We sell small radio-controlled cars and boats, and water in the steering is our most common cause of returns.
We need a waterproof mini steering servo of the 9 g class, 100,000 a year.

1. At 6 V the output gives 0.15 N m stalled and 0.05 N m running, and turns at 600 degrees a second unloaded.
2. It pulls 13 N stalled and carries 0.4 kg running, at a ball stud 11.3 mm from the output axis. The stud needs a 1.8 mm hole. Some kits use 0.8 mm wire rods nearer in.
3. Travel is at least 170 degrees, and a wrong signal must not drive it past its limits.
4. It steers under load a quarter of the time. Jammed wheels will stall it, and that must do no damage. The vehicle's own servo saver takes the knocks.
5. IP67: 30 minutes under 1 m of water.
6. It comes up from underneath into our mounting plate, which has an opening of 23.5 x 12.5 mm. Two M2 screws, 28.6 mm apart on the opening's long centre line, hold it.
7. Room, without the horn's arm and the lead: 37 mm long, 14 mm wide and 33 mm high.
8. The output takes our spare horns: 20-tooth spline, 3.9 mm over the tips and 3.5 mm at the roots, with a 1.7 mm tapping screw.
9. The receiver supplies 4.8 to 6 V, and at most 4.8 W. It sends 1 to 2 ms pulses through a three-way plug at 2.54 mm pitch, and sits up to 200 mm away.
10. Mass is at most 12 g with lead and plug.
11. Dealers can open and close it with hand tools.
12. Factory cost is at most 3 US dollars.
13. The maker is a general small-products firm. It has metal cutting, pressing and casting, plastics and rubber moulding, printing and electronics assembly, and the usual suppliers of motors, sensors and fasteners.

## Design

**What a jammed wheel asks for**

The ball stud sets the torque: 13 N x 11.3 mm = 147 N mm, or 0.15 N m. Running, 4 N x 11.3 mm = 45 N mm, within the 0.05 N m rating. Strength is therefore judged at a stall, and heat at the steering duty.

Water at 1 m presses with only 0.01 MPa, about 3 N on the whole lid. The problem is leak paths, not strength. The plate's opening fixes the case at 23 x 12 mm where it passes through.

**A standing motor**

A coreless motor would respond faster, but the cost aim rules it out. I take a brushed iron-core motor in a flat-sided can of 8 x 10 x 12 mm, giving 26,000 rpm and 0.9 mN m stalled.

Lying down, it would need a crown gear, whose mesh depth depends on how high motor and wheel sit. Standing up, it keeps every axis parallel. The position sensor then fits beside it, under the output.

At its full 0.9 mN m, a ratio of 222 would do, but the motor would draw 0.8 A, or 4.8 W at 6 V. That is all the receiver gives, with nothing left for the board. So the board holds the motor to 0.75 A, or 0.9 x 0.75 / 0.8 = 0.84 mN m.

Assuming 75% efficiency, the ratio must then be at least 150 / (0.84 x 0.75) = 238. I take 240, which leaves 26,000 x 6 / 240 = 650 degrees a second unloaded.

**Folding 240:1 into the case**

Three stages at the same 6 mm centres would need about 9:56 teeth each. Such a wheel is 10.6 mm across, and the gear room is 10.2 mm wide. Closer centres would fit, but shrink the last stage's teeth. Four stages fit: 9:53, 12:48, 12:38 and 9:29.

In a row, their centres add up to 5.04 + 3 x 6 = 23 mm, longer than the room inside. So the train folds back and forth between the output axis and one steel pin, and motor and output stand 11.04 mm apart.

The last two faces grow with the torque: 0.8, 0.8, 1.3 and 3.6 mm. The first wheel runs in a well sunk 0.8 mm into the deck, which leaves that height for the last stage. There the tooth force is 150 / 4.58 = 33 N. With a form factor of 0.51, the output wheel sees 33 / (3.6 x 0.316 x 0.51) = 57 MPa. Its pinion, at 0.34, sees 85 MPa, which its thin rim may raise to about 120. Moist glass-filled nylon bears only about 110, so the third gear is moulded in 50% glass-filled polyarylamide, which costs more but bears over 200 MPa.

Metal gears would bear more, but cutting three compound gears costs too much here, and the servo saver takes the knocks. All gears are moulded. Unlike plastics meet at every mesh: nylon on acetal, acetal on glass-filled PBT, PBT on glass-filled polyarylamide, and that on acetal again.

**Bearings without ball races**

The cost aim also favours plain bearings. The output gear's 4.87 mm hub runs in a 4.95 mm boss of the cover, which dips into a groove in the wheel. The sensor's 1.4 mm stainless shaft carries the gear's lower end.

Levered about the top of the deck's bearing, the pushrod at mid-arm loads the hub with 13 x 12 / 5.55 = 28 N. Tooth force adds at most 29 N. Over 4.87 x 1.5 mm that is under 8 MPa. A wire rod at 4.9 mm pulls 31 N stalled: 13 MPa on the hub, a fifth of acetal's yield, but up to 450 MPa in the sensor's shaft, roughly its yield. That hole must go, or the shaft be stronger.

The first and third gears turn on a hardened 1 x 12 mm pin, pressed into the deck and held at its tip by the cover. The second gear idles on the sensor's shaft.

**Knowing and limiting the angle**

A bought 5 kilohm potentiometer lies under the deck on the output axis. Its flatted shaft keys into the output gear against two crush ribs, so it reads the output without the train's backlash.

A lug on that gear meets two stops in the cover, 190 degrees apart in travel. At 4.12 mm radius a stall pushes with 36 N. The smallest overlap is 0.5 x 1.45 mm, so the pressure is 50 MPa.

**Closing the leak paths**

Glue would seal the seams, but dealers could not open them. Each seam gets an upright silicone gasket, 1.05 mm high in a 0.8 mm channel. The four case screws pass outside it, and a small O-ring under each head seals its hole from below; the outer seam can still wet the stainless thread.

On the output, a 3.9 x 0.6 mm nitrile ring sits in a radial gap of 0.475 mm, squeezed by a fifth. The lead leaves through a grommet moulded on to it, which slides into a wedge-shaped notch and is shut in by the lid.

**A case in three pieces**

In a two-piece case the gears would stand on a loose plate. Instead the middle body carries the deck. Motor and sensor enter from below and the gears from above, and one half of the tool forms all three shaft seats. Their centres must hold 0.02 mm.

Body, cover and lid are glass-filled nylon with walls near 1 mm, injection moulded with draft. The 1.1 x 18 mm screws cut their own threads 2.8 mm into the cover, so no inserts are needed.

At 100,000 a year, moulds pay for the gears, horn and grommet too. Wheel gates are sunk 0.2 mm into the undersides, so their stubs cannot rub on what lies below. The gaskets are moulded in silicone, parted at mid height to keep flash off the sealing lands.

**Board and lead**

One 0.8 mm glass-epoxy board lies under the motor. The motor's tags, the sensor's pins and the lead solder straight into it, and no wire crosses the moving joint. It carries the controller and a MOSFET bridge (neither is in the model yet), and is lacquered. The controller reads the motor's current across a shunt and chops the bridge to hold it to 0.75 A.

Stalled, the motor then takes at most 6 V x 0.75 A = 4.5 W. With 3.06 g, shaft included, at 0.45 J/gK it warms by about 3.3 K a second on average, and its winding faster. So the controller cuts a stall after 3 s, at about 10 K on average.

The lead is 250 mm long and has a bought plug.

**Building and opening it**

- The pin goes into the deck. The motor, with its pinion on, and then the sensor go in from below.
- The grommet is seated with a dab of neutral-curing silicone, and the board is soldered and lacquered.
- The gears are greased and stacked from above, followed by shaft ring, gasket and cover.
- Lid, gasket and screws close the case. The horn goes on last.

With the horn off, four screws open it again. The gears then lift out, and the board is reached from below.

**Check against the brief**

- **Torque and pull:** 0.15 N m and 13 N stalled aren't shown: 152 N mm rests on an assumed efficiency, with no margin, and a warm winding gives less. Running takes a third of that. To be tested; if short, the motor needs more torque per ampere.
- **Speed:** 650 degrees a second unloaded on paper, falling to about 450 at 0.05 N m. The drag of grease and shaft ring may cost the unloaded speed only 8%; to be tested.
- **Travel:** the stops allow 190 degrees, but whether they hold a wrong signal isn't shown: the running motor hits harder than the stall's 50 MPa. Work out that blow, or let the controller stop short; that the pulses command at least 170 is to be tested.
- **Duty:** warming of about 20 K is an estimate; to be tested.
- **Stall:** not shown; to be tested. The output teeth see 57 MPa against acetal's yield of about 65, which a warm case lowers. Work out that and the winding's heat before release; the wheel may need a stronger plastic. The last pinion sees about 120 against the 200 that its polyarylamide bears. The wear of that pinion on the acetal wheel has to be tested too. There is no clutch, so a hard knock without a servo saver can strip teeth.
- **IP67:** to be tested. The weak spots are the two corners where the grommet's sealing band, the end wall and the lid's gasket meet. The silicone dab backs them up.
- **Mount:** met as drawn, but with only 0.07 mm at each end, at the radius where the tabs join the case; to be tested on moulded parts; if they bind, the radius must shrink. The servo cannot drop in from above, because the grommet stands out 3.35 mm.
- **Room:** met: 33 x 12.5 x 29.9 mm, over the horn screw, of 37 x 14 x 33.
- **Horn, rod and plug interfaces:** met: 20-tooth spline 3.9/3.5 mm, 1.7 mm screw, 1.8 mm stud hole, 1 mm holes for 0.8 mm wire (but the one at 4.9 mm must go, or the sensor's shaft be stronger), 2.54 mm plug.
- **Supply:** met on paper: stalled at 6 V, the motor is held to 0.75 A, or 4.5 W of 4.8 W, and the board's own 6 mA adds 0.04 W. At 240:1 that still gives 0.9 x 0.75 / 0.8 x 240 x 0.75 = 152 N mm; to be tested, also at 4.8 V, where 0.64 A gives only 130 N mm; the buyer must be asked if that is enough.
- **Lead:** met for 200 mm by the 250 mm lead, which is drawn shorter.
- **Mass:** about 10 g, estimated; to be weighed with the full lead.
- **Opening by hand:** met, with a small screwdriver. Sealing after a repair is to be tested, and the grommet may need a fresh dab of silicone.
- **Cost:** not costed; needs quotes against the 3 dollars. The brushed motor, moulded gears, plain bearings and self-tapping screws serve it. The price of small plastic gears is precision moulds that hold bores to 0.01 mm.

design.py (build123d, millimetres) builds the pieces and their assembly, and ends with product, the parts list, where each made piece names the folder of its shop programs. Its other words: bodies: what moves as one, the first standing still; joins: how the copies of a body hold; joints: a tree, each at 0 in the pose drawn; stops: copies that meet at the end of a range; couples: gears, screws, belts and cables; cables: drawn only; order: each copy with the way it comes from, and how far; show: about six seconds of the product at work; part_of: the larger machine; yearly: how many are made in a year; spec: the ratings, loads, sizes and flows of such a product; drives: what moves each axis; tools: tool points with their payload. Part 1 of 2:

FILE: design.py
"""Waterproof mini RC servo, 9 g class: three-piece case, four spur stages, potentiometer feedback.
Heights (_Z) count from the underside of the case; x runs from the lead's end to the motor's."""

from math import acos, cos, pi, radians, sin, tan

from build123d import *


# Gear train, 240:1, from the motor to the output; precision moulds hold bores to 0.01, heights and centres to 0.02
PINION_TEETH = (9, 12, 12, 9)
WHEEL_TEETH = (53, 48, 38, 29)
FACES = (0.8, 0.8, 1.3, 3.6)
MOTOR_CENTRES, PIN_CENTRES, PRESSURE_ANGLE = 5.04, 6, 25
MODULES = [2 * a / (p + w) for a, p, w in zip((MOTOR_CENTRES, *3 * [PIN_CENTRES]), PINION_TEETH, WHEEL_TEETH)]
# Contact ratios are 1.34, 1.35, 1.29 and 1.25, and over 1.05 with all bore play and the centres' tolerance taken up.
# Stalled, the acetal output wheel sees 57 MPa and the glass-filled teeth 85, or 120 at the last pinion's rim; at the rating, a third of that.
SHIFTS = (0.6, 0.75, 0.35, 0.02)  # in modules: they thicken the pinion's teeth and thin the wheel's
PINION_ADDENDA, WHEEL_ADDENDA, TIP_CLEARANCE = (1.4, 1.55, 1.3, 1.05), (0.65, 0.5, 0.6, 0.8), 0.2  # in modules, from the pitch circle
BACKLASH, RUNNING_PLAY, PRESS, PIN_PRESS, PINION_PRESS = 0.03, 0.03, 0.04, 0.01, 0.02
WHEEL_GAPS, END_PLAY = (0.3, 0.25, 0.3, 0.25), 0.05  # under each wheel
THRUST_PLAY = 0.05  # at each of the three thrust faces on an axis
HUB_WALL, HUB_H, BORE_EDGE = 0.45, 0.1, 0.1
GATES, GATE_CIRCLE_D, GATE_WELL_D, GATE_WELL_DEPTH = 3, 4, 1, 0.2  # sunk gates in each wheel's underside
MOTOR_X = (MOTOR_CENTRES + PIN_CENTRES) / 2
OUTPUT_X = -MOTOR_X
PIN_X = OUTPUT_X + PIN_CENTRES

# Case; length and width hold at the upper seam
CASE_L, CASE_W, CORNER_R, EDGE_R, SEAM_EDGE = 23, 12, 0.8, 0.3, 0.12
LID_Z, DECK_Z, TOP_Z, TURRET_Z = 3, 16, 21, 24.2
WALL, COVER_WALL = 1, 0.85
DRAFT, SHORT_DRAFT = 0.5, 1
FLARE = (DECK_Z - LID_Z) * tan(radians(DRAFT))
BODY_L, BODY_W = CASE_L + 2 * FLARE, CASE_W + 2 * FLARE
ROOM_W, UNDER_DECK_Z = CASE_W - 2 * WALL, DECK_Z - WALL

# The first wheel runs in a well of the deck, just over the motor, which leaves the height for the last stage
WELL_Z, UNDER_WELL_Z, WELL_D = 15.2, 14.3, 9.2
WHEEL_Z = [WELL_Z + sum(WHEEL_GAPS[:k + 1]) + sum(FACES[:k]) for k in range(4)]
GEAR_TOP_Z = WHEEL_Z[3] + FACES[3]

# Gear cover
TURRET_D, LOBE_D, WAIST_R, FOOT_W = 11.7, 6, 0.6, 0.35
COLLAR_D, PIP_D, COLLAR_H, BLEND_R = 5.4, 2, 0.3, 0.14
DIMPLE_X, DIMPLE_D, DIMPLE_DEPTH, GATE_PIP_D, GATE_PIP_H = -1.6, 1.6, 0.25, 0.7, 0.15
LABEL_X, LABEL_L, LABEL_W, LABEL_DEPTH = 7.3, 6, 9.2, 0.1
TAB_Z, TAB_T, TAB_SPAN, TAB_ROOT_W, TAB_TIP_W, TAB_EDGE_R = 16.9, 1.5, 33, 10.2, 8, 0.2
MOUNT_PITCH, MOUNT_D = 28.6, 2.1  # for M2 screws
CEILING_Z, LUG_TRACK_Z = 23.4, 23.6
SEAL_BOSS_D, SOCKET_BOSS_D, STOP_ARC, STOP_GAP = 6.55, 2.2, 30, 0.1

# Lid; it stands a little proud of the middle body
NOTCH, NOTCH_H, LID_STEP = 3.2, 0.8, 0.12
FLOOR_T, MOTOR_PLAY = 0.9, 0.3  # the play lies under the motor's cap and under the board
LID_L, LID_W = BODY_L + 2 * LID_STEP, BODY_W + 2 * LID_STEP

# Seams: a lip locates, and an upright gasket in a channel behind the outer edge is squeezed by 0.25, or 24%
DECK_LIP_W, DECK_LIP_T, DECK_LIP_H, DECK_LIP_END_X, LIP_PLAY, LEAD_IN = 10.12, 0.85, 1, -2.4, 0.03, 0.15
KEY_L, KEY_T, REBATE_H = 0.7, 0.45, 0.2
LID_LIP_W, LID_LIP_T, LID_LIP_H = 10.06, 0.8, 0.6
GASKET_H, GASKET_T, GASKET_LAND, CHANNEL_H, CHANNEL_T = 1.05, 0.5, 0.25, 0.8, 0.58
GASKET_W, CHANNEL_W, GEAR_ROOM_W = DECK_LIP_W + CHANNEL_T, DECK_LIP_W + 2 * CHANNEL_T, DECK_LIP_W + 2 * LIP_PLAY

# Case screws, which pass outside the gaskets, and the rings that keep their threads dry
SCREW_D, SCREW_L, SCREW_PITCH, SCREW_HEAD_D, SCREW_HEAD_H = 1.1, 18, 0.4, 2.3, 0.6
SCREW_INSET, SCREW_HOLE_D, PILOT_D, PILOT_DEPTH = 1.35, 1.2, 0.95, 3.6
SCREW_SPOTS = [(i * (CASE_L / 2 - SCREW_INSET), j * (CASE_W / 2 - SCREW_INSET)) for i in (-1, 1) for j in (-1, 1)]
SCREW_RING_D, SCREW_CORD, RING_SEAT_D, RING_SEAT_DEPTH = 1, 0.4, 2, 0.33

# Output shaft
SPLINE_TEETH, SPLINE_D, SPLINE_ROOT_D = 20, 3.9, 3.5
SPLINE_Z, SHAFT_Z, SHAFT_EDGE_R = 24.7, 27.7, 0.5
JOURNAL_D, JOURNAL_PLAY = 4, 0.08
SHAFT_RING_D, SHAFT_CORD, SEAL_BORE_D, GLAND_L = 3.9, 0.6, 4.95, 0.75  # the ring grips the journal and is squeezed by 20%, or 13% under side load
GROOVE_D, GROOVE_DEPTH = 6.75, 1.7  # the cover's seal boss dips into the wheel and carries its hub, in grease, inside the ring
TRAVEL, LUG_ARC, LUG_R = 190, 32, (3.4, 4.85)

# Horn
HORN_ANGLE = 5  # from neutral, where the arm is square to the case
HORN_Z, HORN_TOP_Z, ARM_T = 24.6, 29.3, 1.6
HORN_HUB_D, TIP_D, TIP_AT = 6.1, 4.3, 13.4
WIRE_HOLES, WIRE_HOLE_D = (4.9, 7), 1
STUD_AT, STUD_HOLE_D, STUD_BOSS_D, STUD_BOSS_H = 11.3, 1.8, 3.9, 1.7
EJECTOR_MARKS, MARK_D, MARK_DEPTH = (9.2, 13.4), 0.9, 0.05
COUNTERBORE_D, COUNTERBORE_Z = 5, 28.5
HORN_SCREW_D, HORN_SCREW_L, HORN_HEAD_D, HORN_HEAD_H = 1.7, 4, 3.2, 1.4
HORN_HOLE_D, HORN_PILOT_D, HORN_PILOT_DEPTH = 1.9, 1.35, 3.8

# Gear pin, DIN 6325, shut in between two blind holes, with room over its tip for the standard's js14 on its length
PIN_D, PIN_L, PIN_Z, PIN_BOSS_D, SOCKET_PLAY, PIN_END_PLAY = 1, 12, 11.85, 2.6, 0.01, 0.25

# Motor, M10 can
MOTOR_D, MOTOR_FLATS, MOTOR_L, MOTOR_CAP_L, MOTOR_VENT_D = 10, 8, 12, 1.5, 1.2
MOTOR_BOSS_D, MOTOR_BOSS_H, REAR_BOSS_D, REAR_BOSS_H = 4, 0.3, 3.2, 0.9
MOTOR_SHAFT_D, MOTOR_SHAFT_L, MOTOR_FLAT = 0.8, 1.9, 0.15
TAG_Y, TAG_W, TAG_T, TAG_L = 2.9, 0.7, 0.2, 1.3
MOTOR_Z = UNDER_DECK_Z - MOTOR_L
SEAT_H, PARTITION_H, MOUTH = 3, 6, 0.3
PINION_L, PINION_BORE_L, PINION_EDGE = 1.9, 1.45, 0.05
PINION_Z = UNDER_DECK_Z + MOTOR_SHAFT_L - PINION_BORE_L

# Potentiometer, 5 kilohm; a boss on the deck carries its shaft, which is the output's lower journal
POT_L, POT_W, POT_H, POT_CORNER = 8, 8.2, 3.4, 1.6
POT_SHAFT_D, POT_FLAT = 1.4, 0.25  # cold drawn; stalled, with the pushrod's pull, it sees 235 MPa at most
POT_ROUND_L, POT_KEY_L = 1.7, 2.3  # in the output gear: the flat begins past the place where the shaft bends most
RIB_D, RIB_H, RIB_PITCH = 0.3, 0.04, 0.6
GRIP_RIB_PITCH, GRIP_RIB_T, GRIP_RIB_L, GRIP = 3.6, 0.8, 2.6, 0.04
SHAFT_BOSS_D, SHAFT_BOSS_Z, HOOK_PLAY = 3.2, WHEEL_Z[1] - THRUST_PLAY, 0.05
HOOK_Y, HOOK_W, HOOK_T, HOOK_ROOT, BARB, BARB_H, HOOK_SLOT = 3.1, 1.6, 0.5, 0.5, 0.35, 0.7, (1.8, 0.95)
POT_PIN_X, POT_PIN_PITCH, POT_PIN_D = -2, 1.5, 0.5
POT_Z = UNDER_WELL_Z - POT_H

# Control board, front downward
BOARD_L, BOARD_W, BOARD_T, BOARD_HOLE_D = 18.2, 8.2, 0.8, 3.4
TAG_HOLE_D, WIRE_PAD_HOLE_D, LEAD_PAD_X, LEAD_PAD_PITCH = 0.8, 0.7, -5.8, 1.5
BOARD_Z = MOTOR_Z - BOARD_T
TAG_SPOTS = [(MOTOR_X, j * TAG_Y) for j in (-1, 1)]
POT_PIN_SPOTS = [(POT_PIN_X, j * POT_PIN_PITCH) for j in (-1, 0, 1)]
LEAD_SPOTS = [(LEAD_PAD_X, j * LEAD_PAD_PITCH) for j in (-1, 0, 1)]

# Grommet, moulded on to the lead's three-core ribbon
LEAD_Z, WIRE_D, WIRE_WEB, WIRE_GRIP = 5, 1, 0.4, 0.01
FLANGE_W, FLANGE_H, FLANGE_T, NOSE_W, NOSE_H, NOSE_L, GROMMET_R = 7.8, 4.4, 1.9, 5.8, 3.5, 1.45, 0.4
SLOT_W, SLOT_Z, SLOT_LEAN, INNER_FLANGE_W, INNER_FLANGE_T = 4.8, 6.5, 6, 5.2, 0.8
GROMMET_WALL_T = 1.7  # the end wall is flat inside where the grommet sits
BAND_L, SQUEEZE, RELIEF = 0.7, 0.15, 0.15

# Plug, JR servo pattern
PLUG_L, PLUG_W, PLUG_H, PLUG_PITCH, PLUG_KEY, PLUG_WALL, PLUG_GRIP_L = 14, 7.9, 2.6, 2.54, 0.6, 0.8, 5
CONTACT_L, CONTACT_W, SOCKET_W, LATCH_L = 10, 1.7, 0.8, 2
PLUG_X = -50  # the lead is drawn shorter than its 250 mm


def level(z, x=0, y=0):
    return Plane((x, y, z))


def polar(r, angle):
    return r * cos(angle), r * sin(angle)


def drafted(sketch, height, angle):
    """A level sketch, extruded up or down by height, that narrows by angle on its way."""
    way, prisms = Vector(0, 0, height), []
    for face in sketch.faces():
        prism = Solid.extrude(face, way)
        sides = prism.faces().filter_by(lambda f: abs(f.normal_at().Z) < 0.5)
        prisms.append(prism.draft(sides, Plane(face.center(), z_dir=way), angle))
    return prisms


def stadium(z, width, band=0):
    """The outline round the output and motor axes; with band, only a strip that wide inside it."""
    with BuildSketch(level(z)) as outline:
        SlotCenterToCenter(2 * MOTOR_X, width)
        if band:
            SlotCenterToCenter(2 * MOTOR_X, width - 2 * band, mode=Mode.SUBTRACT)
    return outline.sketch


def sector(plane, radii, start, arc):
    with BuildSketch(plane) as outline:
        with BuildLine():
            inner = CenterArc((0, 0), radii[0], start, arc)
            outer = CenterArc((0, 0), radii[1], start, arc)
            Line(inner @ 0, outer @ 0)
            Line(inner @ 1, outer @ 1)
        make_face()
    return outline.sketch


def teeth(z, stage, pinion):
    """Involute teeth of a stage's pinion or wheel, with full round roots; the first tooth points along +x."""
    m, alpha = MODULES[stage], radians(PRESSURE_ANGLE)
    count, shift = (PINION_TEETH[stage], SHIFTS[stage]) if pinion else (WHEEL_TEETH[stage], -SHIFTS[stage])
    addendum, mate = (PINION_ADDENDA[stage], WHEEL_ADDENDA[stage]) if pinion else (WHEEL_ADDENDA[stage], PINION_ADDENDA[stage])
    step, base = 2 * pi / count, m * count / 2 * cos(alpha)
    tip, root = m * (count / 2 + addendum), m * (count / 2 - mate - TIP_CLEARANCE)
    at_base = (pi / 2 + 2 * shift * tan(alpha) - BACKLASH / m / 2) / count + tan(alpha) - alpha
    lean = lambda r: acos(min(base / r, 1))
    half = lambda r: at_base - tan(lean(r)) + lean(r)
    # The flank ends at the foot, where an arc that touches the root circle runs into it.
    foot = root
    for _ in range(30):
        gap = step / 2 - half(foot)
        foot += root - foot * (cos(gap) - sin(gap) * tan((pi / 2 - lean(foot) - gap) / 2))
    radii = [foot + (tip - foot) * (k / 6) ** 1.5 for k in range(7)]
    with BuildSketch(level(z)) as outline:
        with BuildLine():
            for k in range(count):
                a = k * step
                Spline([polar(r, a - half(r)) for r in radii])
                ThreePointArc(polar(tip, a - half(tip)), polar(tip, a), polar(tip, a + half(tip)))
                Spline([polar(r, a + half(r)) for r in radii])
                ThreePointArc(polar(foot, a + half(foot)), polar(root, a + step / 2), polar(foot, a + step - half(foot)))
        make_face()
    return outline.sketch


def gate_wells(z):
    with BuildSketch(level(z)) as wells:
        with PolarLocations(GATE_CIRCLE_D / 2, GATES):
            Circle(GATE_WELL_D / 2)
    return wells.sketch


def spline_outline(z):
    """The 20-tooth servo spline."""
    step = 2 * pi / SPLINE_TEETH
    corners = ((SPLINE_ROOT_D, -0.4), (SPLINE_D, -0.12), (SPLINE_D, 0.12), (SPLINE_ROOT_D, 0.4))
    with BuildSketch(level(z)) as outline:
        Polygon(*[polar(d / 2, (k + f) * step) for k in range(SPLINE_TEETH) for d, f in corners], align=None)
    return outline.sketch


def flatted(plane, d, flats):
    with BuildSketch(plane) as outline:
        Circle(d / 2)
        Rectangle(flats, 2 * d, mode=Mode.INTERSECT)
    return outline.sketch


def keyed(z, d, flat):
    """A shaft's section with one flat, that deep, toward +x."""
    with BuildSketch(level(z)) as outline:
        Circle(d / 2)
        with Locations((d / 2 - flat, 0)):
            Rectangle(d, 2 * d, align=(Align.MIN, Align.CENTER), mode=Mode.SUBTRACT)
    return outline.sketch


def notch(plane, grow=0):
    """The grommet's wedge-shaped notch, larger by grow at its sides and top; the plane's origin lies on the lid."""
    with BuildSketch(plane) as outline:
        Trapezoid(SLOT_W + 2 * grow, SLOT_Z - LID_Z + grow, 90 - SLOT_LEAN, align=(Align.CENTER, Align.MIN))
        fillet(outline.vertices().group_by(Axis.Y)[-1], CORNER_R + grow)
    return outline.sketch


def ribbon(plane):
    """The section of the lead: three cores, joined side by side."""
    with BuildSketch(plane) as section:
        with GridLocations(WIRE_D, 0, 3, 1):
            Circle((WIRE_D - WIRE_GRIP) / 2)
        Rectangle(2 * WIRE_D, WIRE_WEB)
    return section.sketch


def make_gear_cover():
    with BuildPart() as cover:
        with BuildSketch(level(DECK_Z), mode=Mode.PRIVATE) as outline:
            RectangleRounded(CASE_L, CASE_W, CORNER_R)
        add(drafted(outline.sketch, TOP_Z - DECK_Z, DRAFT))
        fillet(cover.edges().group_by(Axis.Z)[-1], EDGE_R)
        # Turret and lobe, blended into each other and into the top
        with BuildPart() as turret:
            with BuildSketch(level(TOP_Z), mode=Mode.PRIVATE) as plan:
                for x, d in ((OUTPUT_X, TURRET_D), (PIN_X, LOBE_D)):
                    with Locations((x, 0)):
                        Circle(d / 2)
                fillet(plan.vertices().filter_by(lambda v: abs(v.Y) > WAIST_R), WAIST_R)
            add(drafted(plan.sketch, TURRET_Z - TOP_Z, DRAFT))
            with BuildSketch(level(TOP_Z)):
                for x, d in ((OUTPUT_X, TURRET_D + 2 * FOOT_W), (PIN_X, LOBE_D + 2 * WAIST_R)):
                    with Locations((x, 0)):
                        Circle(d / 2)
            extrude(amount=-2 * EDGE_R)
            top, foot = turret.faces().filter_by(Plane.XY).sort_by(Axis.Z)[:-3:-1]
            fillet(top.edges() + foot.inner_wires()[0].edges(), EDGE_R)
        add(drafted(outline.sketch, TURRET_Z - DECK_Z + COLLAR_H, DRAFT), mode=Mode.INTERSECT)
        chamfer(cover.edges().group_by(Axis.Z)[0], SEAM_EDGE)
        # Mounting tabs
        with BuildPart() as tabs:
            with BuildSketch(level(TAB_Z), mode=Mode.PRIVATE) as plan:
                side = [(-TAB_SPAN / 2, TAB_TIP_W / 2), (-CASE_L / 2, TAB_ROOT_W / 2), (CASE_L / 2, TAB_ROOT_W / 2), (TAB_SPAN / 2, TAB_TIP_W / 2)]
                Polygon(*[(-x, -y) for x, y in side[::-1]], *side[::-1], align=None)
                fillet(plan.vertices().filter_by(lambda v: abs(v.X) > CASE_L / 2 + 1), CORNER_R)
            add(drafted(plan.sketch, TAB_T, SHORT_DRAFT))
            fillet(tabs.edges().group_by(Axis.Z)[-1], TAB_EDGE_R)
            with Locations((-MOUNT_PITCH / 2, 0, TAB_Z), (MOUNT_PITCH / 2, 0, TAB_Z)):
                Hole(MOUNT_D / 2)
        with BuildSketch(Plane.XZ) as roots:
            wall_x = CASE_L / 2 - (TAB_Z + TAB_T - DECK_Z) * tan(radians(DRAFT))
            with Locations((0, TAB_Z + TAB_T + TAB_EDGE_R / 2)):
                Rectangle(2 * (wall_x + TAB_EDGE_R), TAB_EDGE_R)
                with Locations((-wall_x - TAB_EDGE_R, TAB_EDGE_R / 2), (wall_x + TAB_EDGE_R, TAB_EDGE_R / 2)):
                    Circle(TAB_EDGE_R, mode=Mode.SUBTRACT)
        extrude(amount=TAB_ROOT_W / 2 - EDGE_R, both=True)
        # Collar, pip over the gear pin, dimple with its gate, and label recess
        with BuildSketch(level(TURRET_Z)):
            for x, d in ((OUTPUT_X, COLLAR_D), (PIN_X, PIP_D)):
                with Locations((x, 0)):
                    Circle(d / 2)
        extrude(amount=COLLAR_H)
        fillet(cover.edges(Select.LAST).filter_by(GeomType.CIRCLE), BLEND_R)
        with Locations((DIMPLE_X, 0, TURRET_Z)):
            Hole(DIMPLE_D / 2, DIMPLE_DEPTH)
        with BuildSketch(level(TURRET_Z - DIMPLE_DEPTH, DIMPLE_X)):
            Circle(GATE_PIP_D / 2)
        extrude(amount=GATE_PIP_H)
        with BuildSketch(level(TOP_Z, LABEL_X)):
            RectangleRounded(LABEL_L, LABEL_W, EDGE_R)
        extrude(amount=-LABEL_DEPTH, mode=Mode.SUBTRACT)
        # Gear room with two keys that butt on the ends of the deck's lip, and the top of the gasket's channel
        with BuildSketch(level(DECK_Z), mode=Mode.PRIVATE) as room:
            SlotCenterToCenter(2 * MOTOR_X, GEAR_ROOM_W)
            with Locations(*[(DECK_LIP_END_X - LIP_PLAY - KEY_L / 2, j * GEAR_ROOM_W / 2) for j in (-1, 1)]):
                Rectangle(KEY_L, 2 * KEY_T, mode=Mode.SUBTRACT)
        add(drafted(room.sketch, TOP_Z - COVER_WALL - DECK_Z, DRAFT), mode=Mode.SUBTRACT)
        extrude(stadium(DECK_Z, CHANNEL_W), amount=REBATE_H, mode=Mode.SUBTRACT)
        for x, d in ((OUTPUT_X, TURRET_D), (PIN_X, LOBE_D)):
            with BuildSketch(level(WHEEL_Z[3], x)):
                Circle(d / 2 - COVER_WALL)
            extrude(amount=CEILING_Z - WHEEL_Z[3], taper=DRAFT, mode=Mode.SUBTRACT)
        # Seal boss, pin boss and the two travel stops
        seal_boss_z, socket_z = GEAR_TOP_Z - GROOVE_DEPTH + THRUST_PLAY, GEAR_TOP_Z + THRUST_PLAY
        for x, z, d in ((OUTPUT_X, seal_boss_z, SEAL_BOSS_D), (PIN_X, socket_z, SOCKET_BOSS_D)):
            with BuildSketch(level(z, x)):
                Circle(d / 2)
            extrude(amount=CEILING_Z - z)
        stop_at = 180 - (TRAVEL + LUG_ARC) / 2
        for start in (stop_at - STOP_ARC, -stop_at):
            stop = sector(level(CEILING_Z, OUTPUT_X), (SEAL_BORE_D / 2, (TURRET_D - COVER_WALL) / 2), start, STOP_ARC)
            extrude(stop, amount=CEILING_Z - GEAR_TOP_Z - STOP_GAP, dir=(0, 0, -1))
        # The lug's track, sunk in the ceiling from stop to stop
        room_r = TURRET_D / 2 - COVER_WALL - (CEILING_Z - WHEEL_Z[3]) * tan(radians(DRAFT))
        track = sector(level(CEILING_Z, OUTPUT_X), (SEAL_BOSS_D / 2, room_r), stop_at, TRAVEL + LUG_ARC)
        extrude(track, amount=LUG_TRACK_Z - CEILING_Z, dir=(0, 0, 1), mode=Mode.SUBTRACT)
        # One core pin forms the hub's bearing, the ring's gland and the outer land
        with Locations(Location((OUTPUT_X, 0, seal_boss_z), (180, 0, 0))):
            CounterBoreHole((JOURNAL_D + JOURNAL_PLAY) / 2, SEAL_BORE_D / 2, GEAR_TOP_Z + GLAND_L - seal_boss_z)
        chamfer(cover.edges(Select.LAST).filter_by(GeomType.CIRCLE).sort_by(Axis.Z)[0], LEAD_IN)
        with Locations(Location((PIN_X, 0, socket_z), (180, 0, 0))):
            CounterSinkHole((PIN_D + SOCKET_PLAY) / 2, PIN_D / 2 + LEAD_IN, PIN_Z + PIN_L + PIN_END_PLAY - socket_z, 90)
        # Pilot holes for the case screws
        with BuildSketch(level(DECK_Z)):
            with Locations(*SCREW_SPOTS):
                Circle(PILOT_D / 2)
        extrude(amount=PILOT_DEPTH, mode=Mode.SUBTRACT)
        chamfer(cover.edges().group_by(Axis.Z)[0].filter_by(GeomType.CIRCLE).filter_by(lambda e: e.radius < SCREW_D / 2), LEAD_IN)
    return cover.part


def make_middle_body():
    with BuildPart() as body:
        with BuildSketch(level(LID_Z)):
            RectangleRounded(BODY_L, BODY_W, CORNER_R + FLARE)
        extrude(amount=DECK_Z - LID_Z, taper=DRAFT)
        chamfer(body.edges().group_by(Axis.Z)[0] + body.edges().group_by(Axis.Z)[-1], SEAM_EDGE)
        # Room for motor and potentiometer, with the motor's seat, the partition and the pin's boss
        flat_x = MOTOR_X - MOTOR_FLATS / 2
        with BuildPart(mode=Mode.SUBTRACT):
            add(drafted(stadium(UNDER_WELL_Z, ROOM_W), LID_Z - UNDER_WELL_Z, -DRAFT))
            with BuildSketch(level(UNDER_DECK_Z - SEAT_H, flat_x - WALL / 2)):
                Rectangle(CASE_W, CASE_W, align=(Align.MIN, Align.CENTER))
            extrude(amount=SEAT_H, mode=Mode.SUBTRACT)
            with BuildSketch(level(UNDER_DECK_Z, flat_x - WALL / 2), mode=Mode.PRIVATE) as partition:
                Rectangle(WALL, CASE_W)
            add(drafted(partition.sketch, -PARTITION_H, DRAFT), mode=Mode.SUBTRACT)
            with BuildSketch(level(UNDER_DECK_Z, PIN_X), mode=Mode.PRIVATE) as pin_boss:
                Circle(PIN_BOSS_D / 2)
                with Locations((flat_x - PIN_X - WALL / 2, 0)):
                    Rectangle(PIN_BOSS_D, PIN_BOSS_D, align=(Align.MIN, Align.CENTER), mode=Mode.SUBTRACT)
            add(drafted(pin_boss.sketch, PIN_Z - COVER_WALL - UNDER_DECK_Z, DRAFT), mode=Mode.SUBTRACT)
            with BuildSketch(level(LID_Z, GROMMET_WALL_T - BODY_L / 2), mode=Mode.PRIVATE) as end_wall:
                Rectangle(WALL, CASE_W, align=(Align.MAX, Align.CENTER))
            add(drafted(end_wall.sketch, UNDER_DECK_Z - LID_Z, -DRAFT), mode=Mode.SUBTRACT)
        extrude(flatted(level(UNDER_DECK_Z, MOTOR_X), MOTOR_D - PRESS, MOTOR_FLATS - PRESS), amount=-SEAT_H, mode=Mode.SUBTRACT)
        with BuildSketch(level(UNDER_DECK_Z - SEAT_H + MOUTH, MOTOR_X + MOTOR_FLATS / 2 - PRESS / 2), mode=Mode.PRIVATE) as mouth:
            Rectangle(WALL, ROOM_W / 2, align=(Align.MAX, Align.CENTER))
        add(drafted(mouth.sketch, -MOUTH, -30), mode=Mode.SUBTRACT)
        # Four ramped ribs grip the flats of the potentiometer's housing, so that it cannot turn
        for i in (-1, 1):
            with BuildSketch(Plane.YZ.offset(OUTPUT_X + i * GRIP_RIB_PITCH / 2)):
                nose, back, foot = POT_W / 2 - GRIP, (ROOM_W + WALL) / 2, UNDER_WELL_Z - GRIP_RIB_L
                Polygon((nose, foot), (back, foot - 2 * (back - nose)), (back, UNDER_WELL_Z), (nose, UNDER_WELL_Z), align=None)
                mirror(about=Plane.YZ)
            extrude(amount=GRIP_RIB_T / 2, both=True)
        # Lip, which ends short of the second wheel, and the gasket's channel
        with BuildSketch(level(DECK_Z)):
            add(stadium(0, DECK_LIP_W, DECK_LIP_T))
            with Locations((DECK_LIP_END_X, 0)):
                Rectangle(CASE_L, CASE_W, align=(Align.MAX, Align.CENTER), mode=Mode.SUBTRACT)
        extrude(amount=DECK_LIP_H)
        chamfer(body.edges().group_by(Axis.Z)[-1], LEAD_IN)
        extrude(stadium(DECK_Z, CHANNEL_W, CHANNEL_T), amount=REBATE_H - CHANNEL_H, mode=Mode.SUBTRACT)
        # Well for the first wheel and the potentiometer's hooks, open over the motor's can
        with BuildSketch(level(WELL_Z)):
            with Locations(((OUTPUT_X + PIN_X) / 2, 0)):
                SlotCenterToCenter(PIN_CENTRES, DECK_LIP_W - 2 * DECK_LIP_T)
            with Locations((PIN_X, 0)):
                Circle(WELL_D / 2)
        extrude(amount=DECK_Z + DECK_LIP_H - WELL_Z, mode=Mode.SUBTRACT)
        with BuildSketch(level(WELL_Z)):
            with Locations((PIN_X, 0)):
                Circle(WELL_D / 2)
            add(flatted(level(0, MOTOR_X), MOTOR_D - PRESS, MOTOR_FLATS - PRESS), mode=Mode.INTERSECT)
        extrude(amount=UNDER_DECK_Z - WELL_Z, mode=Mode.SUBTRACT)
        # Thrust bosses of the first and second gears; the second is the bearing of the potentiometer's shaft
        with BuildSketch(level(WELL_Z, PIN_X)):
            Circle(PIN_D / 2 + HUB_WALL)
        extrude(amount=WHEEL_GAPS[0] - THRUST_PLAY)
        with BuildSketch(level(WELL_Z, OUTPUT_X)):
            Circle(SHAFT_BOSS_D / 2)
            with Locations((PIN_CENTRES, 0)):
                Circle(WELL_D / 2, mode=Mode.SUBTRACT)
        extrude(amount=SHAFT_BOSS_Z - WELL_Z)
        with Locations(Location((OUTPUT_X, 0, UNDER_WELL_Z), (180, 0, 0))):
            CounterSinkHole((POT_SHAFT_D + RUNNING_PLAY) / 2, POT_SHAFT_D / 2 + MOUTH, SHAFT_BOSS_Z - UNDER_WELL_Z, 90)
        # Seats of motor boss, potentiometer hooks and gear pin; the tool is corrected until their centres hold 0.02
        with BuildSketch(level(DECK_Z, MOTOR_X)):
            Circle((MOTOR_BOSS_D + SOCKET_PLAY) / 2)
        extrude(amount=-WALL, mode=Mode.SUBTRACT)
        with BuildSketch(level(WELL_Z, OUTPUT_X)):
            with GridLocations(0, 2 * HOOK_Y + HOOK_SLOT[1], 1, 2):
                Rectangle(*HOOK_SLOT)
        extrude(amount=UNDER_WELL_Z - WELL_Z, mode=Mode.SUBTRACT)
        with Locations((PIN_X, 0, WHEEL_Z[0] - THRUST_PLAY)):
            CounterSinkHole((PIN_D - PIN_PRESS) / 2, PIN_D / 2 + BORE_EDGE, WHEEL_Z[0] - THRUST_PLAY - PIN_Z, 90)
        # Screw holes, drafted from both ends
        for z, way in ((LID_Z, 1), (DECK_Z, -1)):
            with Locations(*[Plane((x, y, z), z_dir=(0, 0, way)) for x, y in SCREW_SPOTS]):
                Cone((SCREW_HOLE_D + FLARE) / 2, SCREW_HOLE_D / 2, (DECK_Z - LID_Z) / 2, align=(Align.CENTER, Align.CENTER, Align.MIN), mode=Mode.SUBTRACT)
        # Notch for the grommet, open to the lid; its taper leads the neck in
        extrude(notch(Plane.YZ.offset(-BODY_L / 2).shift_origin((-BODY_L / 2, 0, LID_Z))), amount=GROMMET_WALL_T + WALL, mode=Mode.SUBTRACT)
    return body.part


def make_bottom_lid():
    with BuildPart() as lid:
        with BuildSketch(level(LID_Z), mode=Mode.PRIVATE) as outline:
            RectangleRounded(LID_L, LID_W, CORNER_R + FLARE + LID_STEP)
        add(drafted(outline.sketch, -LID_Z, SHORT_DRAFT))
        fillet(lid.edges().group_by(Axis.Z)[0], TAB_EDGE_R)
        # Corner notches for the screw heads
        with BuildSketch(mode=Mode.PRIVATE) as notches:
            with GridLocations(LID_L, LID_W, 2, 2):
                RectangleRounded(2 * NOTCH, 2 * NOTCH, SCREW_HEAD_D / 2)
        add(drafted(notches.sketch, NOTCH_H, SHORT_DRAFT), mode=Mode.SUBTRACT)
        # Room for the board; four corner pads just under it keep it and the motor from sinking
        room_w = LID_LIP_W - 2 * LID_LIP_T
        with BuildPart(mode=Mode.SUBTRACT):
            extrude(stadium(FLOOR_T, room_w), amount=LID_Z - FLOOR_T)
            with BuildSketch():
                with GridLocations(LID_L, LID_W, 2, 2):
                    RectangleRounded(2 * (NOTCH + COVER_WALL), 2 * (NOTCH + COVER_WALL), SCREW_HEAD_D / 2 + COVER_WALL)
            extrude(amount=BOARD_Z - MOTOR_PLAY, mode=Mode.SUBTRACT)
        # Lip, left out at the motor and the grommet, so that the lid goes on one way only, and the gasket's channel
        extrude(stadium(LID_Z, LID_LIP_W, LID_LIP_T), amount=LID_LIP_H)
        chamfer(lid.faces().sort_by(Axis.Z)[-1].outer_wire().edges(), LEAD_IN)
        with BuildSketch(level(LID_Z)) as reliefs:
            with Locations((MOTOR_X, 0)):
                Rectangle(MOTOR_FLATS + MOUTH, CASE_W)
            with Locations((-BODY_L / 2, 0)):
                Rectangle(2 * (GROMMET_WALL_T + INNER_FLANGE_T + MOUTH), CASE_W)
        extrude(reliefs.sketch, amount=LID_LIP_H, mode=Mode.SUBTRACT)
        extrude(stadium(LID_Z, CHANNEL_W, (CHANNEL_W - LID_LIP_W) / 2), amount=-CHANNEL_H, mode=Mode.SUBTRACT)
        # The rim inside the channel is sunk under the motor's cap, so that the lid seats on the seam even with a long motor
        with BuildSketch(level(LID_Z), mode=Mode.PRIVATE) as under_motor:
            add(stadium(0, LID_LIP_W))
            with Locations((MOTOR_X, 0)):
                Rectangle(MOTOR_FLATS + MOUTH, CASE_W, mode=Mode.INTERSECT)
        extrude(under_motor.sketch, amount=-MOTOR_PLAY, mode=Mode.SUBTRACT)
        # Screw holes with the seats of their rings
        with Locations(*[Location((x, y, NOTCH_H), (180, 0, 0)) for x, y in SCREW_SPOTS]):
            CounterBoreHole(SCREW_HOLE_D / 2, RING_SEAT_D / 2, RING_SEAT_DEPTH)
    return lid.part


def make_motor_pinion():
    """The flat drives it. Pressed home, the floor of its blind bore stands on the shaft's end, 0.15 clear of the motor's boss;
    the third wheel runs over it, so it cannot climb off."""
    with BuildPart() as pinion:
        extrude(teeth(0, 0, True), amount=PINION_L, dir=(0, 0, 1))
        extrude(keyed(0, MOTOR_SHAFT_D - PINION_PRESS, MOTOR_FLAT), amount=PINION_BORE_L, mode=Mode.SUBTRACT)
        with BuildSketch():
            Circle(MOTOR_SHAFT_D / 2 + PINION_EDGE)
        extrude(amount=MOUTH, taper=45, mode=Mode.SUBTRACT)
    return pinion.part


def compound_gear(stage, shaft_d):
    """The wheel of one stage and the pinion of the next; under another wheel, the pinion ends in a thrust hub."""
    wheel_z, last = WHEEL_Z[stage], stage == 2
    teeth_z = GEAR_TOP_Z if last else WHEEL_Z[stage + 2] - THRUST_PLAY - HUB_H
    with BuildPart() as gear:
        extrude(teeth(wheel_z, stage, False), amount=FACES[stage], dir=(0, 0, 1))
        extrude(teeth(wheel_z, stage + 1, True), amount=teeth_z - wheel_z, dir=(0, 0, 1))
        if not last:
            with BuildSketch(level(teeth_z)):
                Circle(shaft_d / 2 + HUB_WALL)
            extrude(amount=HUB_H)
        with Locations(Location((0, 0, wheel_z), (180, 0, 0))):
            CounterSinkHole((shaft_d + RUNNING_PLAY) / 2, shaft_d / 2 + BORE_EDGE, None, 90)
        extrude(gate_wells(wheel_z), amount=GATE_WELL_DEPTH, mode=Mode.SUBTRACT)
    return gear.part


def make_first_gear():
    return compound_gear(0, PIN_D)


def make_second_gear():
    return compound_gear(1, POT_SHAFT_D)


def make_third_gear():
    return compound_gear(2, PIN_D)


def make_output_gear():
    wheel_z, key_z = WHEEL_Z[3], WHEEL_Z[3] + POT_ROUND_L
    with BuildPart() as gear:
        # Spline and journal
        with BuildSketch(level(GEAR_TOP_Z)):
            Circle(JOURNAL_D / 2)
        extrude(amount=SHAFT_Z - GEAR_TOP_Z)
        fillet(gear.edges().sort_by(Axis.Z)[-1], SHAFT_EDGE_R)
        with BuildPart(mode=Mode.SUBTRACT):
            with BuildSketch(level(SPLINE_Z)):
                Circle(JOURNAL_D)
            extrude(amount=SHAFT_Z - SPLINE_Z)
            extrude(spline_outline(SPLINE_Z), amount=SHAFT_Z - SPLINE_Z, mode=Mode.SUBTRACT)
        with Locations((0, 0, SHAFT_Z)):
            CounterSinkHole(HORN_PILOT_D / 2, HORN_HOLE_D / 2, HORN_PILOT_DEPTH, 90)
        # Wheel with the stop lug, and the groove round its bearing hub
        extrude(teeth(wheel_z, 3, False), amount=FACES[3], dir=(0, 0, 1))
        extrude(sector(level(wheel_z), LUG_R, 180 - LUG_ARC / 2, LUG_ARC), amount=LUG_TRACK_Z - STOP_GAP - wheel_z, dir=(0, 0, 1))
        with BuildSketch(level(GEAR_TOP_Z)):
            Circle(GROOVE_D / 2)
            Circle((SEAL_BORE_D - JOURNAL_PLAY) / 2, mode=Mode.SUBTRACT)
        extrude(amount=-GROOVE_DEPTH, mode=Mode.SUBTRACT)
        extrude(gate_wells(wheel_z), amount=GATE_WELL_DEPTH, mode=Mode.SUBTRACT)
        # Socket for the potentiometer's shaft, round at its mouth; two crush ribs on its flat take out the backlash
        extrude(keyed(key_z, POT_SHAFT_D, POT_FLAT), amount=POT_KEY_L + END_PLAY, mode=Mode.SUBTRACT)
        with BuildSketch(level(key_z, POT_SHAFT_D / 2 - POT_FLAT - RIB_H + RIB_D / 2)):
            with GridLocations(0, RIB_PITCH, 1, 2):
                Circle(RIB_D / 2)
        extrude(amount=POT_KEY_L + END_PLAY)
        with BuildSketch(Plane.XZ):
            r = POT_SHAFT_D / 2
            Polygon((0, wheel_z), (r + LEAD_IN, wheel_z), (r, wheel_z + LEAD_IN), (r, key_z + END_PLAY), (0, key_z + END_PLAY + r), align=None)
        revolve(axis=Axis.Z, mode=Mode.SUBTRACT)
    return gear.part


def make_horn():
    arm_z = HORN_TOP_Z - ARM_T
    lean = acos((HORN_HUB_D - TIP_D) / 2 / TIP_AT)
    with BuildPart() as horn:
        with BuildSketch(level(arm_z)):
            with BuildLine():
                hx, hy = HORN_HUB_D / 2 * sin(lean), -HORN_HUB_D / 2 * cos(lean)
                tx, ty = TIP_D / 2 * sin(lean), -TIP_AT - TIP_D / 2 * cos(lean)
                ThreePointArc((hx, hy), (0, HORN_HUB_D / 2), (-hx, hy))
                Line((-hx, hy), (-tx, ty))
                ThreePointArc((-tx, ty), (0, -TIP_AT - TIP_D / 2), (tx, ty))
                Line((tx, ty), (hx, hy))
            make_face()
        extrude(amount=ARM_T)
        for at, d, height in ((0, HORN_HUB_D - END_PLAY, arm_z - HORN_Z), (STUD_AT, STUD_BOSS_D, STUD_BOSS_H)):
            with Locations((0, -at, arm_z)):
                Cone(d / 2 - height * tan(radians(SHORT_DRAFT)), d / 2, height, align=(Align.CENTER, Align.CENTER, Align.MAX))
        # Spline socket, size on size so that it has no backlash, and screw seat
        extrude(spline_outline(HORN_Z), amount=SHAFT_Z - HORN_Z, mode=Mode.SUBTRACT)
        with BuildSketch(level(HORN_Z)):
            Circle(JOURNAL_D / 2 + LEAD_IN)
        extrude(amount=2 * MOUTH, taper=45, mode=Mode.SUBTRACT)
        with Locations((0, 0, HORN_TOP_Z)):
            CounterBoreHole(HORN_HOLE_D / 2, COUNTERBORE_D / 2, HORN_TOP_Z - COUNTERBORE_Z)
        # Holes for wire pushrods and a ball stud, and the ejector marks
        with Locations(*[(0, -at, HORN_TOP_Z) for at in WIRE_HOLES]):
            Hole(WIRE_HOLE_D / 2)
        with Locations((0, -STUD_AT, HORN_TOP_Z)):
            Hole(STUD_HOLE_D / 2)
        with Locations(*[(0, -at, HORN_TOP_Z) for at in EJECTOR_MARKS]):
            Hole(MARK_D / 2, MARK_DEPTH)
    return horn.part


def make_grommet():
    """x = 0 is the case's end face, z = 0 the lead's middle."""
    with BuildPart() as grommet:
        with BuildSketch(Plane.YZ):
            RectangleRounded(FLANGE_W, FLANGE_H, GROMMET_R)
        extrude(amount=-FLANGE_T)
        fillet(grommet.edges().group_by(Axis.X)[0], EDGE_R)
        with BuildSketch(Plane.YZ.offset(-FLANGE_T)):
            RectangleRounded(NOSE_W, NOSE_H, EDGE_R)
        extrude(amount=-NOSE_L)
        fillet(grommet.edges().group_by(Axis.X)[0], TAB_EDGE_R)
        # The flange steps over the lid's edge. The neck, its sealing band and the inner flange lie flush with the seam
        seam = LID_Z - LEAD_Z
        with BuildSketch(level(seam)):
            Rectangle(2 * LID_STEP, FLANGE_W)
        extrude(amount=-FLANGE_H, mode=Mode.SUBTRACT)
        on_lid = Plane.YZ.shift_origin((0, 0, seam))
        extrude(notch(on_lid, -RELIEF), amount=GROMMET_WALL_T)
        extrude(notch(on_lid.offset(GROMMET_WALL_T), SQUEEZE), amount=-BAND_L)
        with BuildSketch(on_lid.offset(GROMMET_WALL_T)):
            RectangleRounded(INNER_FLANGE_W, FLANGE_H / 2 - seam, GROMMET_R, align=(Align.CENTER, Align.MIN))
        extrude(amount=INNER_FLANGE_T)
        # The room of the lead, to whose insulation it bonds
        extrude(ribbon(Plane.YZ), amount=FLANGE_T + NOSE_L, both=True, mode=Mode.SUBTRACT)
    return grommet.part


def make_control_board():
    with BuildPart() as board:
        with BuildSketch():
            SlotCenterToCenter(2 * MOTOR_X, BOARD_W)
            Rectangle(BOARD_L, CASE_W, mode=Mode.INTERSECT)
            with Locations((MOTOR_X, 0)):
                Circle(BOARD_HOLE_D / 2, mode=Mode.SUBTRACT)
            with Locations(*TAG_SPOTS):
                Circle(TAG_HOLE_D / 2, mode=Mode.SUBTRACT)
            with Locations(*POT_PIN_SPOTS, *LEAD_SPOTS):
                Circle(WIRE_PAD_HOLE_D / 2, mode=Mode.SUBTRACT)
        extrude(amount=BOARD_T)
    return board.part


def make_motor():
    """Can, end cap and solder tags; z = 0 is the front face."""
    with BuildPart() as motor:
        extrude(flatted(Plane.XY, MOTOR_D, MOTOR_FLATS), amount=MOTOR_CAP_L - MOTOR_L)
        fillet(motor.edges().group_by(Axis.Z)[-1], EDGE_R)
        extrude(flatted(level(-MOTOR_L), MOTOR_D - MOUTH, MOTOR_FLATS - MOUTH), amount=MOTOR_CAP_L)
        with BuildSketch():
            Circle(MOTOR_BOSS_D / 2)
        extrude(amount=MOTOR_BOSS_H)
        chamfer(motor.edges().sort_by(Axis.Z)[-1], LEAD_IN)
        with BuildSketch(level(-MOTOR_L)):
            Circle(REAR_BOSS_D / 2)
        extrude(amount=-REAR_BOSS_H)
        with BuildSketch(level(-MOTOR_L)):
            with GridLocations(0, 2 * TAG_Y, 1, 2):
                Rectangle(TAG_W, TAG_T)
        extrude(amount=-TAG_L)
        with GridLocations(0, 2 * TAG_Y, 1, 2):
            Hole(MOTOR_VENT_D / 2, WALL)
        with Locations((0, 0, MOTOR_BOSS_H)):
            Hole((MOTOR_SHAFT_D + RUNNING_PLAY) / 2, MOTOR_L + MOTOR_BOSS_H)
    return motor.part


def make_motor_shaft():
    shoulder = MOTOR_BOSS_H + END_PLAY
    with BuildPart() as shaft:
        with BuildSketch(level(shoulder)):
            Circle(MOTOR_SHAFT_D / 2)
        extrude(amount=END_PLAY - MOTOR_L - shoulder)
        extrude(keyed(shoulder, MOTOR_SHAFT_D, MOTOR_FLAT), amount=MOTOR_SHAFT_L - shoulder)
        chamfer(shaft.edges().group_by(Axis.Z)[-1], BORE_EDGE)
    return shaft.part

def make_potentiometer():
    """Housing with two snap hooks and three pins."""
    with BuildPart() as pot:
        with BuildSketch(level(POT_Z)) as plan:
            Rectangle(POT_L, POT_W)
            chamfer(plan.vertices(), POT_CORNER)
        extrude(amount=POT_H)
        with BuildSketch(level(POT_Z + HOOK_ROOT)):
            with GridLocations(0, POT_W, 1, 2):
                Rectangle(HOOK_W + 2 * BARB, POT_W - 2 * (HOOK_Y - BARB))
        extrude(amount=POT_H, mode=Mode.SUBTRACT)
        with BuildSketch(Plane.YZ):
            back, catch = HOOK_Y + HOOK_T, WELL_Z + HOOK_PLAY
            top = catch + BARB_H
            Polygon((HOOK_Y, POT_Z), (back, POT_Z), (back, top), (HOOK_Y + HOOK_T / 4, top), (HOOK_Y - BARB, catch), (HOOK_Y, catch), align=None)
            mirror(about=Plane.YZ)
        extrude(amount=HOOK_W / 2, both=True)
        with BuildSketch(level(POT_Z)):
            with Locations(*[(x - OUTPUT_X, y) for x, y in POT_PIN_SPOTS]):
                Circle(POT_PIN_D / 2)
        extrude(amount=MOTOR_Z - TAG_L - POT_Z)
        with Locations((0, 0, UNDER_WELL_Z)):
            Hole((POT_SHAFT_D + RUNNING_PLAY) / 2, POT_H - HOOK_ROOT)
    return pot.part


def make_potentiometer_shaft():
    key_z = WHEEL_Z[3] + POT_ROUND_L
    with BuildPart() as shaft:
        with BuildSketch(level(key_z)):
            Circle(POT_SHAFT_D / 2)
        extrude(amount=POT_Z + HOOK_ROOT + 2 * END_PLAY - key_z)
        extrude(keyed(key_z, POT_SHAFT_D, POT_FLAT), amount=POT_KEY_L)
        chamfer(shaft.edges().group_by(Axis.Z)[-1], POT_FLAT / 2)
    return shaft.part


def make_gear_pin():
    with BuildPart() as pin:
        Cylinder(PIN_D / 2, PIN_L, align=(Align.CENTER, Align.CENTER, Align.MIN))
        chamfer(pin.edges().filter_by(GeomType.CIRCLE), PIN_D / 10)
    return pin.part


def tapping_screw(d, length, head_d, head_h):
    """Pan head with a cross recess; z = 0 is the head's bearing face."""
    with BuildPart() as screw:
        with BuildSketch(Plane.XZ):
            with BuildLine():
                Polyline((0, head_h), (0, -length), (0.1 * d, -length), (d / 2, 0.8 * d - length), (d / 2, 0), (head_d / 2, 0), (head_d / 2, 0.65 * head_h))
                TangentArc((head_d / 2, 0.65 * head_h), (0.39 * head_d, head_h), tangent=(0, 1))
                Line((0.39 * head_d, head_h), (0, head_h))
            make_face()
        revolve(axis=Axis.Z)
        for plane in (Plane.XZ, Plane.YZ):
            with BuildSketch(plane):
                Polygon((-0.32 * head_d, head_h), (-0.08 * head_d, 0.15 * head_h), (0.08 * head_d, 0.15 * head_h), (0.32 * head_d, head_h), align=None)
            extrude(amount=0.07 * head_d, both=True, mode=Mode.SUBTRACT)
        with BuildSketch(level(head_h)):
            RegularPolygon(0.24 * head_d, 4)
        extrude(amount=-0.7 * head_h, taper=18, mode=Mode.SUBTRACT)
    return screw.part


def make_case_screw():
    return tapping_screw(SCREW_D, SCREW_L, SCREW_HEAD_D, SCREW_HEAD_H)


def make_horn_screw():
    return tapping_screw(HORN_SCREW_D, HORN_SCREW_L, HORN_HEAD_D, HORN_HEAD_H)


def o_ring(bore, cord):
    with BuildPart() as ring:
        Torus((bore + cord) / 2, cord / 2)
    return ring.part


def make_shaft_seal():
    return o_ring(SHAFT_RING_D, SHAFT_CORD)


def make_screw_seal():
    return o_ring(SCREW_RING_D, SCREW_CORD)


def make_seam_seal():
    """An upright gasket, thickest at its parting line, with a narrow land above and below."""
    with BuildPart() as ring:
        with BuildSketch(Plane.YZ.offset(MOTOR_X)) as cord:
            side = [(GASKET_LAND / 2, -GASKET_H / 2), (GASKET_T / 2, 0), (GASKET_LAND / 2, GASKET_H / 2)]
            with Locations((-GASKET_W / 2, 0)):
                Polygon(*side, *[(-y, -z) for y, z in side], align=None)
        revolve(axis=Axis((MOTOR_X, 0, 0), (0, 0, 1)), revolution_arc=180)
        extrude(cord.sketch, amount=-2 * MOTOR_X)
        add(ring.part.rotate(Axis.Z, 180))
    return ring.part


def make_plug():
    """Housing; the lead enters at x = 0, and two bevelled edges ahead of the square grip key it."""
    with BuildPart() as plug:
        with BuildSketch(Plane.YZ) as section:
            Rectangle(PLUG_W, PLUG_H)
            chamfer(section.vertices().group_by(Axis.Y)[0], PLUG_KEY)
        extrude(amount=PLUG_L)
        with BuildSketch(Plane.YZ):
            Rectangle(PLUG_W, PLUG_H)
        extrude(amount=PLUG_GRIP_L)
        for width, length in ((CONTACT_W, PLUG_L - PLUG_WALL), (SOCKET_W, PLUG_L)):
            with BuildSketch(Plane.YZ):
                with GridLocations(PLUG_PITCH, 0, 3, 1):
                    Rectangle(width, width)
            extrude(amount=length, mode=Mode.SUBTRACT)
        with BuildSketch(level(0, PLUG_L / 2)):
            with GridLocations(0, PLUG_PITCH, 1, 3):
                Rectangle(LATCH_L, CONTACT_W)
        extrude(amount=PLUG_H, mode=Mode.SUBTRACT)
    return plug.part


def make_plug_contact():
    """Crimp socket for a 0.64 mm square pin."""
    with BuildPart() as contact:
        with BuildSketch(Plane.YZ.offset(PLUG_L - PLUG_WALL)):
            Rectangle(CONTACT_W, CONTACT_W)
        extrude(amount=-CONTACT_L)
        with BuildSketch(Plane.YZ.offset(PLUG_L - PLUG_WALL)):
            Rectangle(SOCKET_W, SOCKET_W)
        extrude(amount=-CONTACT_L / 2, mode=Mode.SUBTRACT)
    return contact.part


def mesh_angle(wheel_angle, stage, toward):
    """How a stage's pinion stands, so that a gap takes the tooth of the wheel; toward: from the wheel's axis to the pinion's."""
    return (toward + 180 - 180 / PINION_TEETH[stage] - (wheel_angle - toward) * WHEEL_TEETH[stage] / PINION_TEETH[stage]) % 360


THIRD_ANGLE = mesh_angle(HORN_ANGLE, 3, 0)
SECOND_ANGLE = mesh_angle(THIRD_ANGLE, 2, 180)
FIRST_ANGLE = mesh_angle(SECOND_ANGLE, 1, 0)
MOTOR_ANGLE = mesh_angle(FIRST_ANGLE, 0, 0)
PLUG_PLACE = Location((PLUG_X, 0, PLUG_H / 2), 180)

if __name__ == "__main__":
    seam_seal, screw_seal, case_screw, plug_contact = make_seam_seal(), make_screw_seal(), make_case_screw(), make_plug_contact()
    assembly = Compound(children=[
        Location() * make_middle_body(),  # Middle body-1
        Location() * make_gear_cover(),  # Gear cover-1
        Location() * make_bottom_lid(),  # Bottom lid-1
        Location((PIN_X, 0, PIN_Z)) * make_gear_pin(),  # Gear pin-1
        Location((MOTOR_X, 0, UNDER_DECK_Z)) * make_motor(),  # Motor-1
        Location((MOTOR_X, 0, UNDER_DECK_Z), MOTOR_ANGLE) * make_motor_shaft(),  # Motor shaft-1
        Location((MOTOR_X, 0, PINION_Z), MOTOR_ANGLE) * make_motor_pinion(),  # Motor pinion-1
        Location((PIN_X, 0, 0), FIRST_ANGLE) * make_first_gear(),  # First gear-1
        Location((OUTPUT_X, 0, 0), SECOND_ANGLE) * make_second_gear(),  # Second gear-1
        Location((PIN_X, 0, 0), THIRD_ANGLE) * make_third_gear(),  # Third gear-1
        Location((OUTPUT_X, 0, 0), HORN_ANGLE) * make_output_gear(),  # Output gear-1
        Location((OUTPUT_X, 0, 0)) * make_potentiometer(),  # Potentiometer-1
        Location((OUTPUT_X, 0, 0), HORN_ANGLE) * make_potentiometer_shaft(),  # Potentiometer shaft-1
        Location((0, 0, MOTOR_Z), (180, 0, 0)) * make_control_board(),  # Control board-1
        Location((-BODY_L / 2, 0, LEAD_Z)) * make_grommet(),  # Grommet-1
        Location((OUTPUT_X, 0, GEAR_TOP_Z + GLAND_L - SHAFT_CORD / 2)) * make_shaft_seal(),  # Shaft seal-1
        *[Location((0, 0, z - CHANNEL_H / 2)) * seam_seal for z in (DECK_Z + REBATE_H, LID_Z)],  # Seam seal
        *[Location((x, y, NOTCH_H + RING_SEAT_DEPTH / 2)) * screw_seal for x, y in SCREW_SPOTS],  # Screw seal
        *[Location((x, y, NOTCH_H), (180, 0, 0)) * case_screw for x, y in SCREW_SPOTS],  # Case screw
        Location((OUTPUT_X, 0, 0), HORN_ANGLE) * make_horn(),  # Horn-1
        Location((OUTPUT_X, 0, COUNTERBORE_Z), 45) * make_horn_screw(),  # Horn screw-1
        PLUG_PLACE * make_plug(),  # Plug-1
        *[PLUG_PLACE * Location((0, j * PLUG_PITCH, 0)) * plug_contact for j in (-1, 0, 1)],  # Plug contact
    ])

MOTOR = "brushed DC micro motor M10, 8 x 10 x 12, flatted shaft 0.8, 6 V, 26000 rpm, 0.8 A and 0.9 mN m stalled"
POTENTIOMETER = "servo potentiometer 5k linear, snap-in, flatted stainless shaft 1.4"
PLUG = "JR servo plug, 3 crimp sockets at 2.54 mm, 3 A"
UP, DOWN = [0, 0, 1], [0, 0, -1]
STUD_SPOT = [OUTPUT_X + STUD_AT * sin(radians(HORN_ANGLE)), -STUD_AT * cos(radians(HORN_ANGLE)), HORN_TOP_Z]
RANGE = [-TRAVEL / 2 - HORN_ANGLE, TRAVEL / 2 - HORN_ANGLE]
copies = lambda name, count: [f"{name}-{k + 1}" for k in range(count)]
hinge = lambda name, x, z: {"name": name, "type": "hinge", "on": "case", "moves": name, "at": [x, 0, z], "axis": UP}
mesh = lambda follows, drive, stage, pinion, wheel: {"follows": follows, "drive": drive, "ratio": -WHEEL_TEETH[stage] / PINION_TEETH[stage], "between": [pinion, wheel]}


def core(j, colour):
    """One core of the lead, from its pad, in a bend of 3.7 mm radius, through the grommet to its contact."""
    y, socket_y, out = j * WIRE_D, j * PLUG_PITCH, [-1, 0, 0]
    return {"d": WIRE_D, "finish": colour, "through": [
        ["case", [LEAD_PAD_X, j * LEAD_PAD_PITCH, MOTOR_Z], [-0.5, -0.2 * j, 1]],
        ["case", [-BODY_L / 2 + GROMMET_WALL_T + INNER_FLANGE_T, y, LEAD_Z], out],
        ["case", [-BODY_L / 2 - FLANGE_T - NOSE_L, y, LEAD_Z], out],
        ["case", [-27, y, 3.3], [-1, 0, -0.2]],
        ["case", [PLUG_X + PLUG_L / 2, y, PLUG_H / 2], out],
        ["case", [PLUG_X, socket_y, PLUG_H / 2], out],
        ["case", [PLUG_X - PLUG_L + PLUG_WALL + CONTACT_L, socket_y, PLUG_H / 2], out]]}


product = {
    "name": "Waterproof mini RC servo",
    "yearly": 100000,
    "pieces": {
        "Gear cover": {"folder": "gear_cover", "material": "PA6-GF30", "finish": "black plastic"},
        "Middle body": {"folder": "middle_body", "material": "PA6-GF30", "finish": "black plastic"},
        "Bottom lid": {"folder": "bottom_lid", "material": "PA6-GF30", "finish": "black plastic"},
        "Motor pinion": {"folder": "motor_pinion", "material": "PA6", "finish": "white plastic"},
        "First gear": {"folder": "first_gear", "material": "acetal (POM)", "finish": "white plastic"},
        "Second gear": {"folder": "second_gear", "material": "PBT-GF30", "finish": "white plastic"},
        "Third gear": {"folder": "third_gear", "material": "polyarylamide (PA-MXD6-GF50)", "finish": "white plastic"},
        "Output gear": {"folder": "output_gear", "material": "acetal (POM)", "finish": "white plastic"},
        "Horn": {"folder": "horn", "material": "PA6-GF30", "finish": "black plastic"},
        "Grommet": {"folder": "grommet", "material": "TPU", "finish": "black rubber"},
        "Seam seal": {"folder": "seam_seal", "material": "silicone", "finish": "red rubber"},
        "Control board": {"folder": "control_board", "material": "FR4", "finish": "green plastic"},
        "Motor": {"bought": MOTOR, "material": "steel", "finish": "zinc steel", "grams": 3},
        "Motor shaft": {"bought": MOTOR, "material": "steel", "finish": "stainless steel", "grams": 0.055},
        "Potentiometer": {"bought": POTENTIOMETER, "material": "PA6", "finish": "#7fbf5a plastic", "grams": 0.4},
        "Potentiometer shaft": {"bought": POTENTIOMETER, "material": "stainless steel 303", "finish": "stainless steel", "grams": 0.14},
        "Gear pin": {"bought": "hardened dowel pin 1 m6 x 12, steel, DIN 6325", "material": "bearing steel 100Cr6", "finish": "steel", "grams": 0.07},
        "Shaft seal": {"bought": "ORING 3.9x0.6", "material": "rubber NBR"},
        "Screw seal": {"bought": "ORING 1x0.4", "material": "rubber NBR"},
        "Case screw": {"bought": "micro tapping screw 1.1 x 18, flat pan head, cross recess, stainless", "material": "stainless steel 304", "finish": "stainless steel", "grams": 0.14,
                       "threads": [{"male": True, "d": SCREW_D, "pitch": -SCREW_PITCH, "from": [0, 0, PILOT_DEPTH - SCREW_L], "to": [0, 0, -SCREW_L]}]},
        "Horn screw": {"bought": "TAPPING 1.7x4", "finish": "chrome"},
        "Plug": {"bought": PLUG, "material": "PA6", "finish": "black plastic", "grams": 0.2},
        "Plug contact": {"bought": PLUG, "material": "brass", "finish": "brass", "grams": 0.05},
    },
    "bodies": {
        "case": ["Middle body-1"],
        "output": ["Output gear-1", "Potentiometer shaft-1", "Horn-1", "Horn screw-1"],
        "third gear": ["Third gear-1"],
        "second gear": ["Second gear-1"],
        "first gear": ["First gear-1"],
        "rotor": ["Motor shaft-1", "Motor pinion-1"],
    },
    # The presses only take out play: flats carry the torque, and shoulders or blind holes hold each piece lengthwise.
    "joins": [
        ["Gear pin-1", "Middle body-1", "press"],
        ["Motor-1", "Middle body-1", "press"],
        ["Motor pinion-1", "Motor shaft-1", "press"],
        ["Potentiometer-1", "Middle body-1", "snap"],
        ["Control board-1", "Motor-1", "solder"],
        ["Control board-1", "Potentiometer-1", "solder"],
    ],
    "joints": [
        {**hinge("output", OUTPUT_X, TURRET_Z), "range": RANGE},
        hinge("third gear", PIN_X, WHEEL_Z[2]),
        hinge("second gear", OUTPUT_X, WHEEL_Z[1]),
        hinge("first gear", PIN_X, WHEEL_Z[0]),
        hinge("rotor", MOTOR_X, UNDER_DECK_Z),
    ],
    "stops": [{"joint": "output", "at": end, "between": ["Output gear-1", "Gear cover-1"]} for end in RANGE],
    "couples": [
        mesh("third gear", "output", 3, "Third gear-1", "Output gear-1"),
        mesh("second gear", "third gear", 2, "Second gear-1", "Third gear-1"),
        mesh("first gear", "second gear", 1, "First gear-1", "Second gear-1"),
        mesh("rotor", "first gear", 0, "Motor pinion-1", "First gear-1"),
    ],
    # At 6 V: 26000 rpm / 240 gives 60 deg in under 0.10 s; greased, and held to 0.75 A, 0.84 mN m x 240 x 0.75 gives 0.15 N m stalled.
    # A third of it is the rating, for steering duty: a quarter of the time under load warms the shut case by about 20 K.
    "drives": [{"joint": "output", "by": ["Motor-1", "Motor shaft-1"], "rated": 0.05, "peak": 0.15, "speed": 600, "brake": False}],
    "tools": [{"on": "Horn-1", "at": STUD_SPOT, "payload_kg": 0.4}],
    # Supply: the receiver's 4.8 to 6 V on the red and black cores (28 AWG), 6 mA idle, 0.22 A running, 0.75 A stalled, where the controller holds the motor.
    # Logic rail: 3.3 V, 5 mA from the board's regulator, for the controller and the potentiometer.
    # Motor: the board's MOSFET bridge (1.7 A), whose diagonals the controller switches apart, with dead time; through its two tags in the board.
    # Potentiometer: the controller's ADC, through its three pins.
    # Command: pulses on the white core. There is no brake or stop button: without pulses the motor gets no current.
    # Stalled, the motor warms by 3.3 K a second in the shut case, so the controller cuts the drive after 3 s
    "cables": [core(1, "black rubber"), core(0, "#e02030 plastic"), core(-1, "white plastic")],
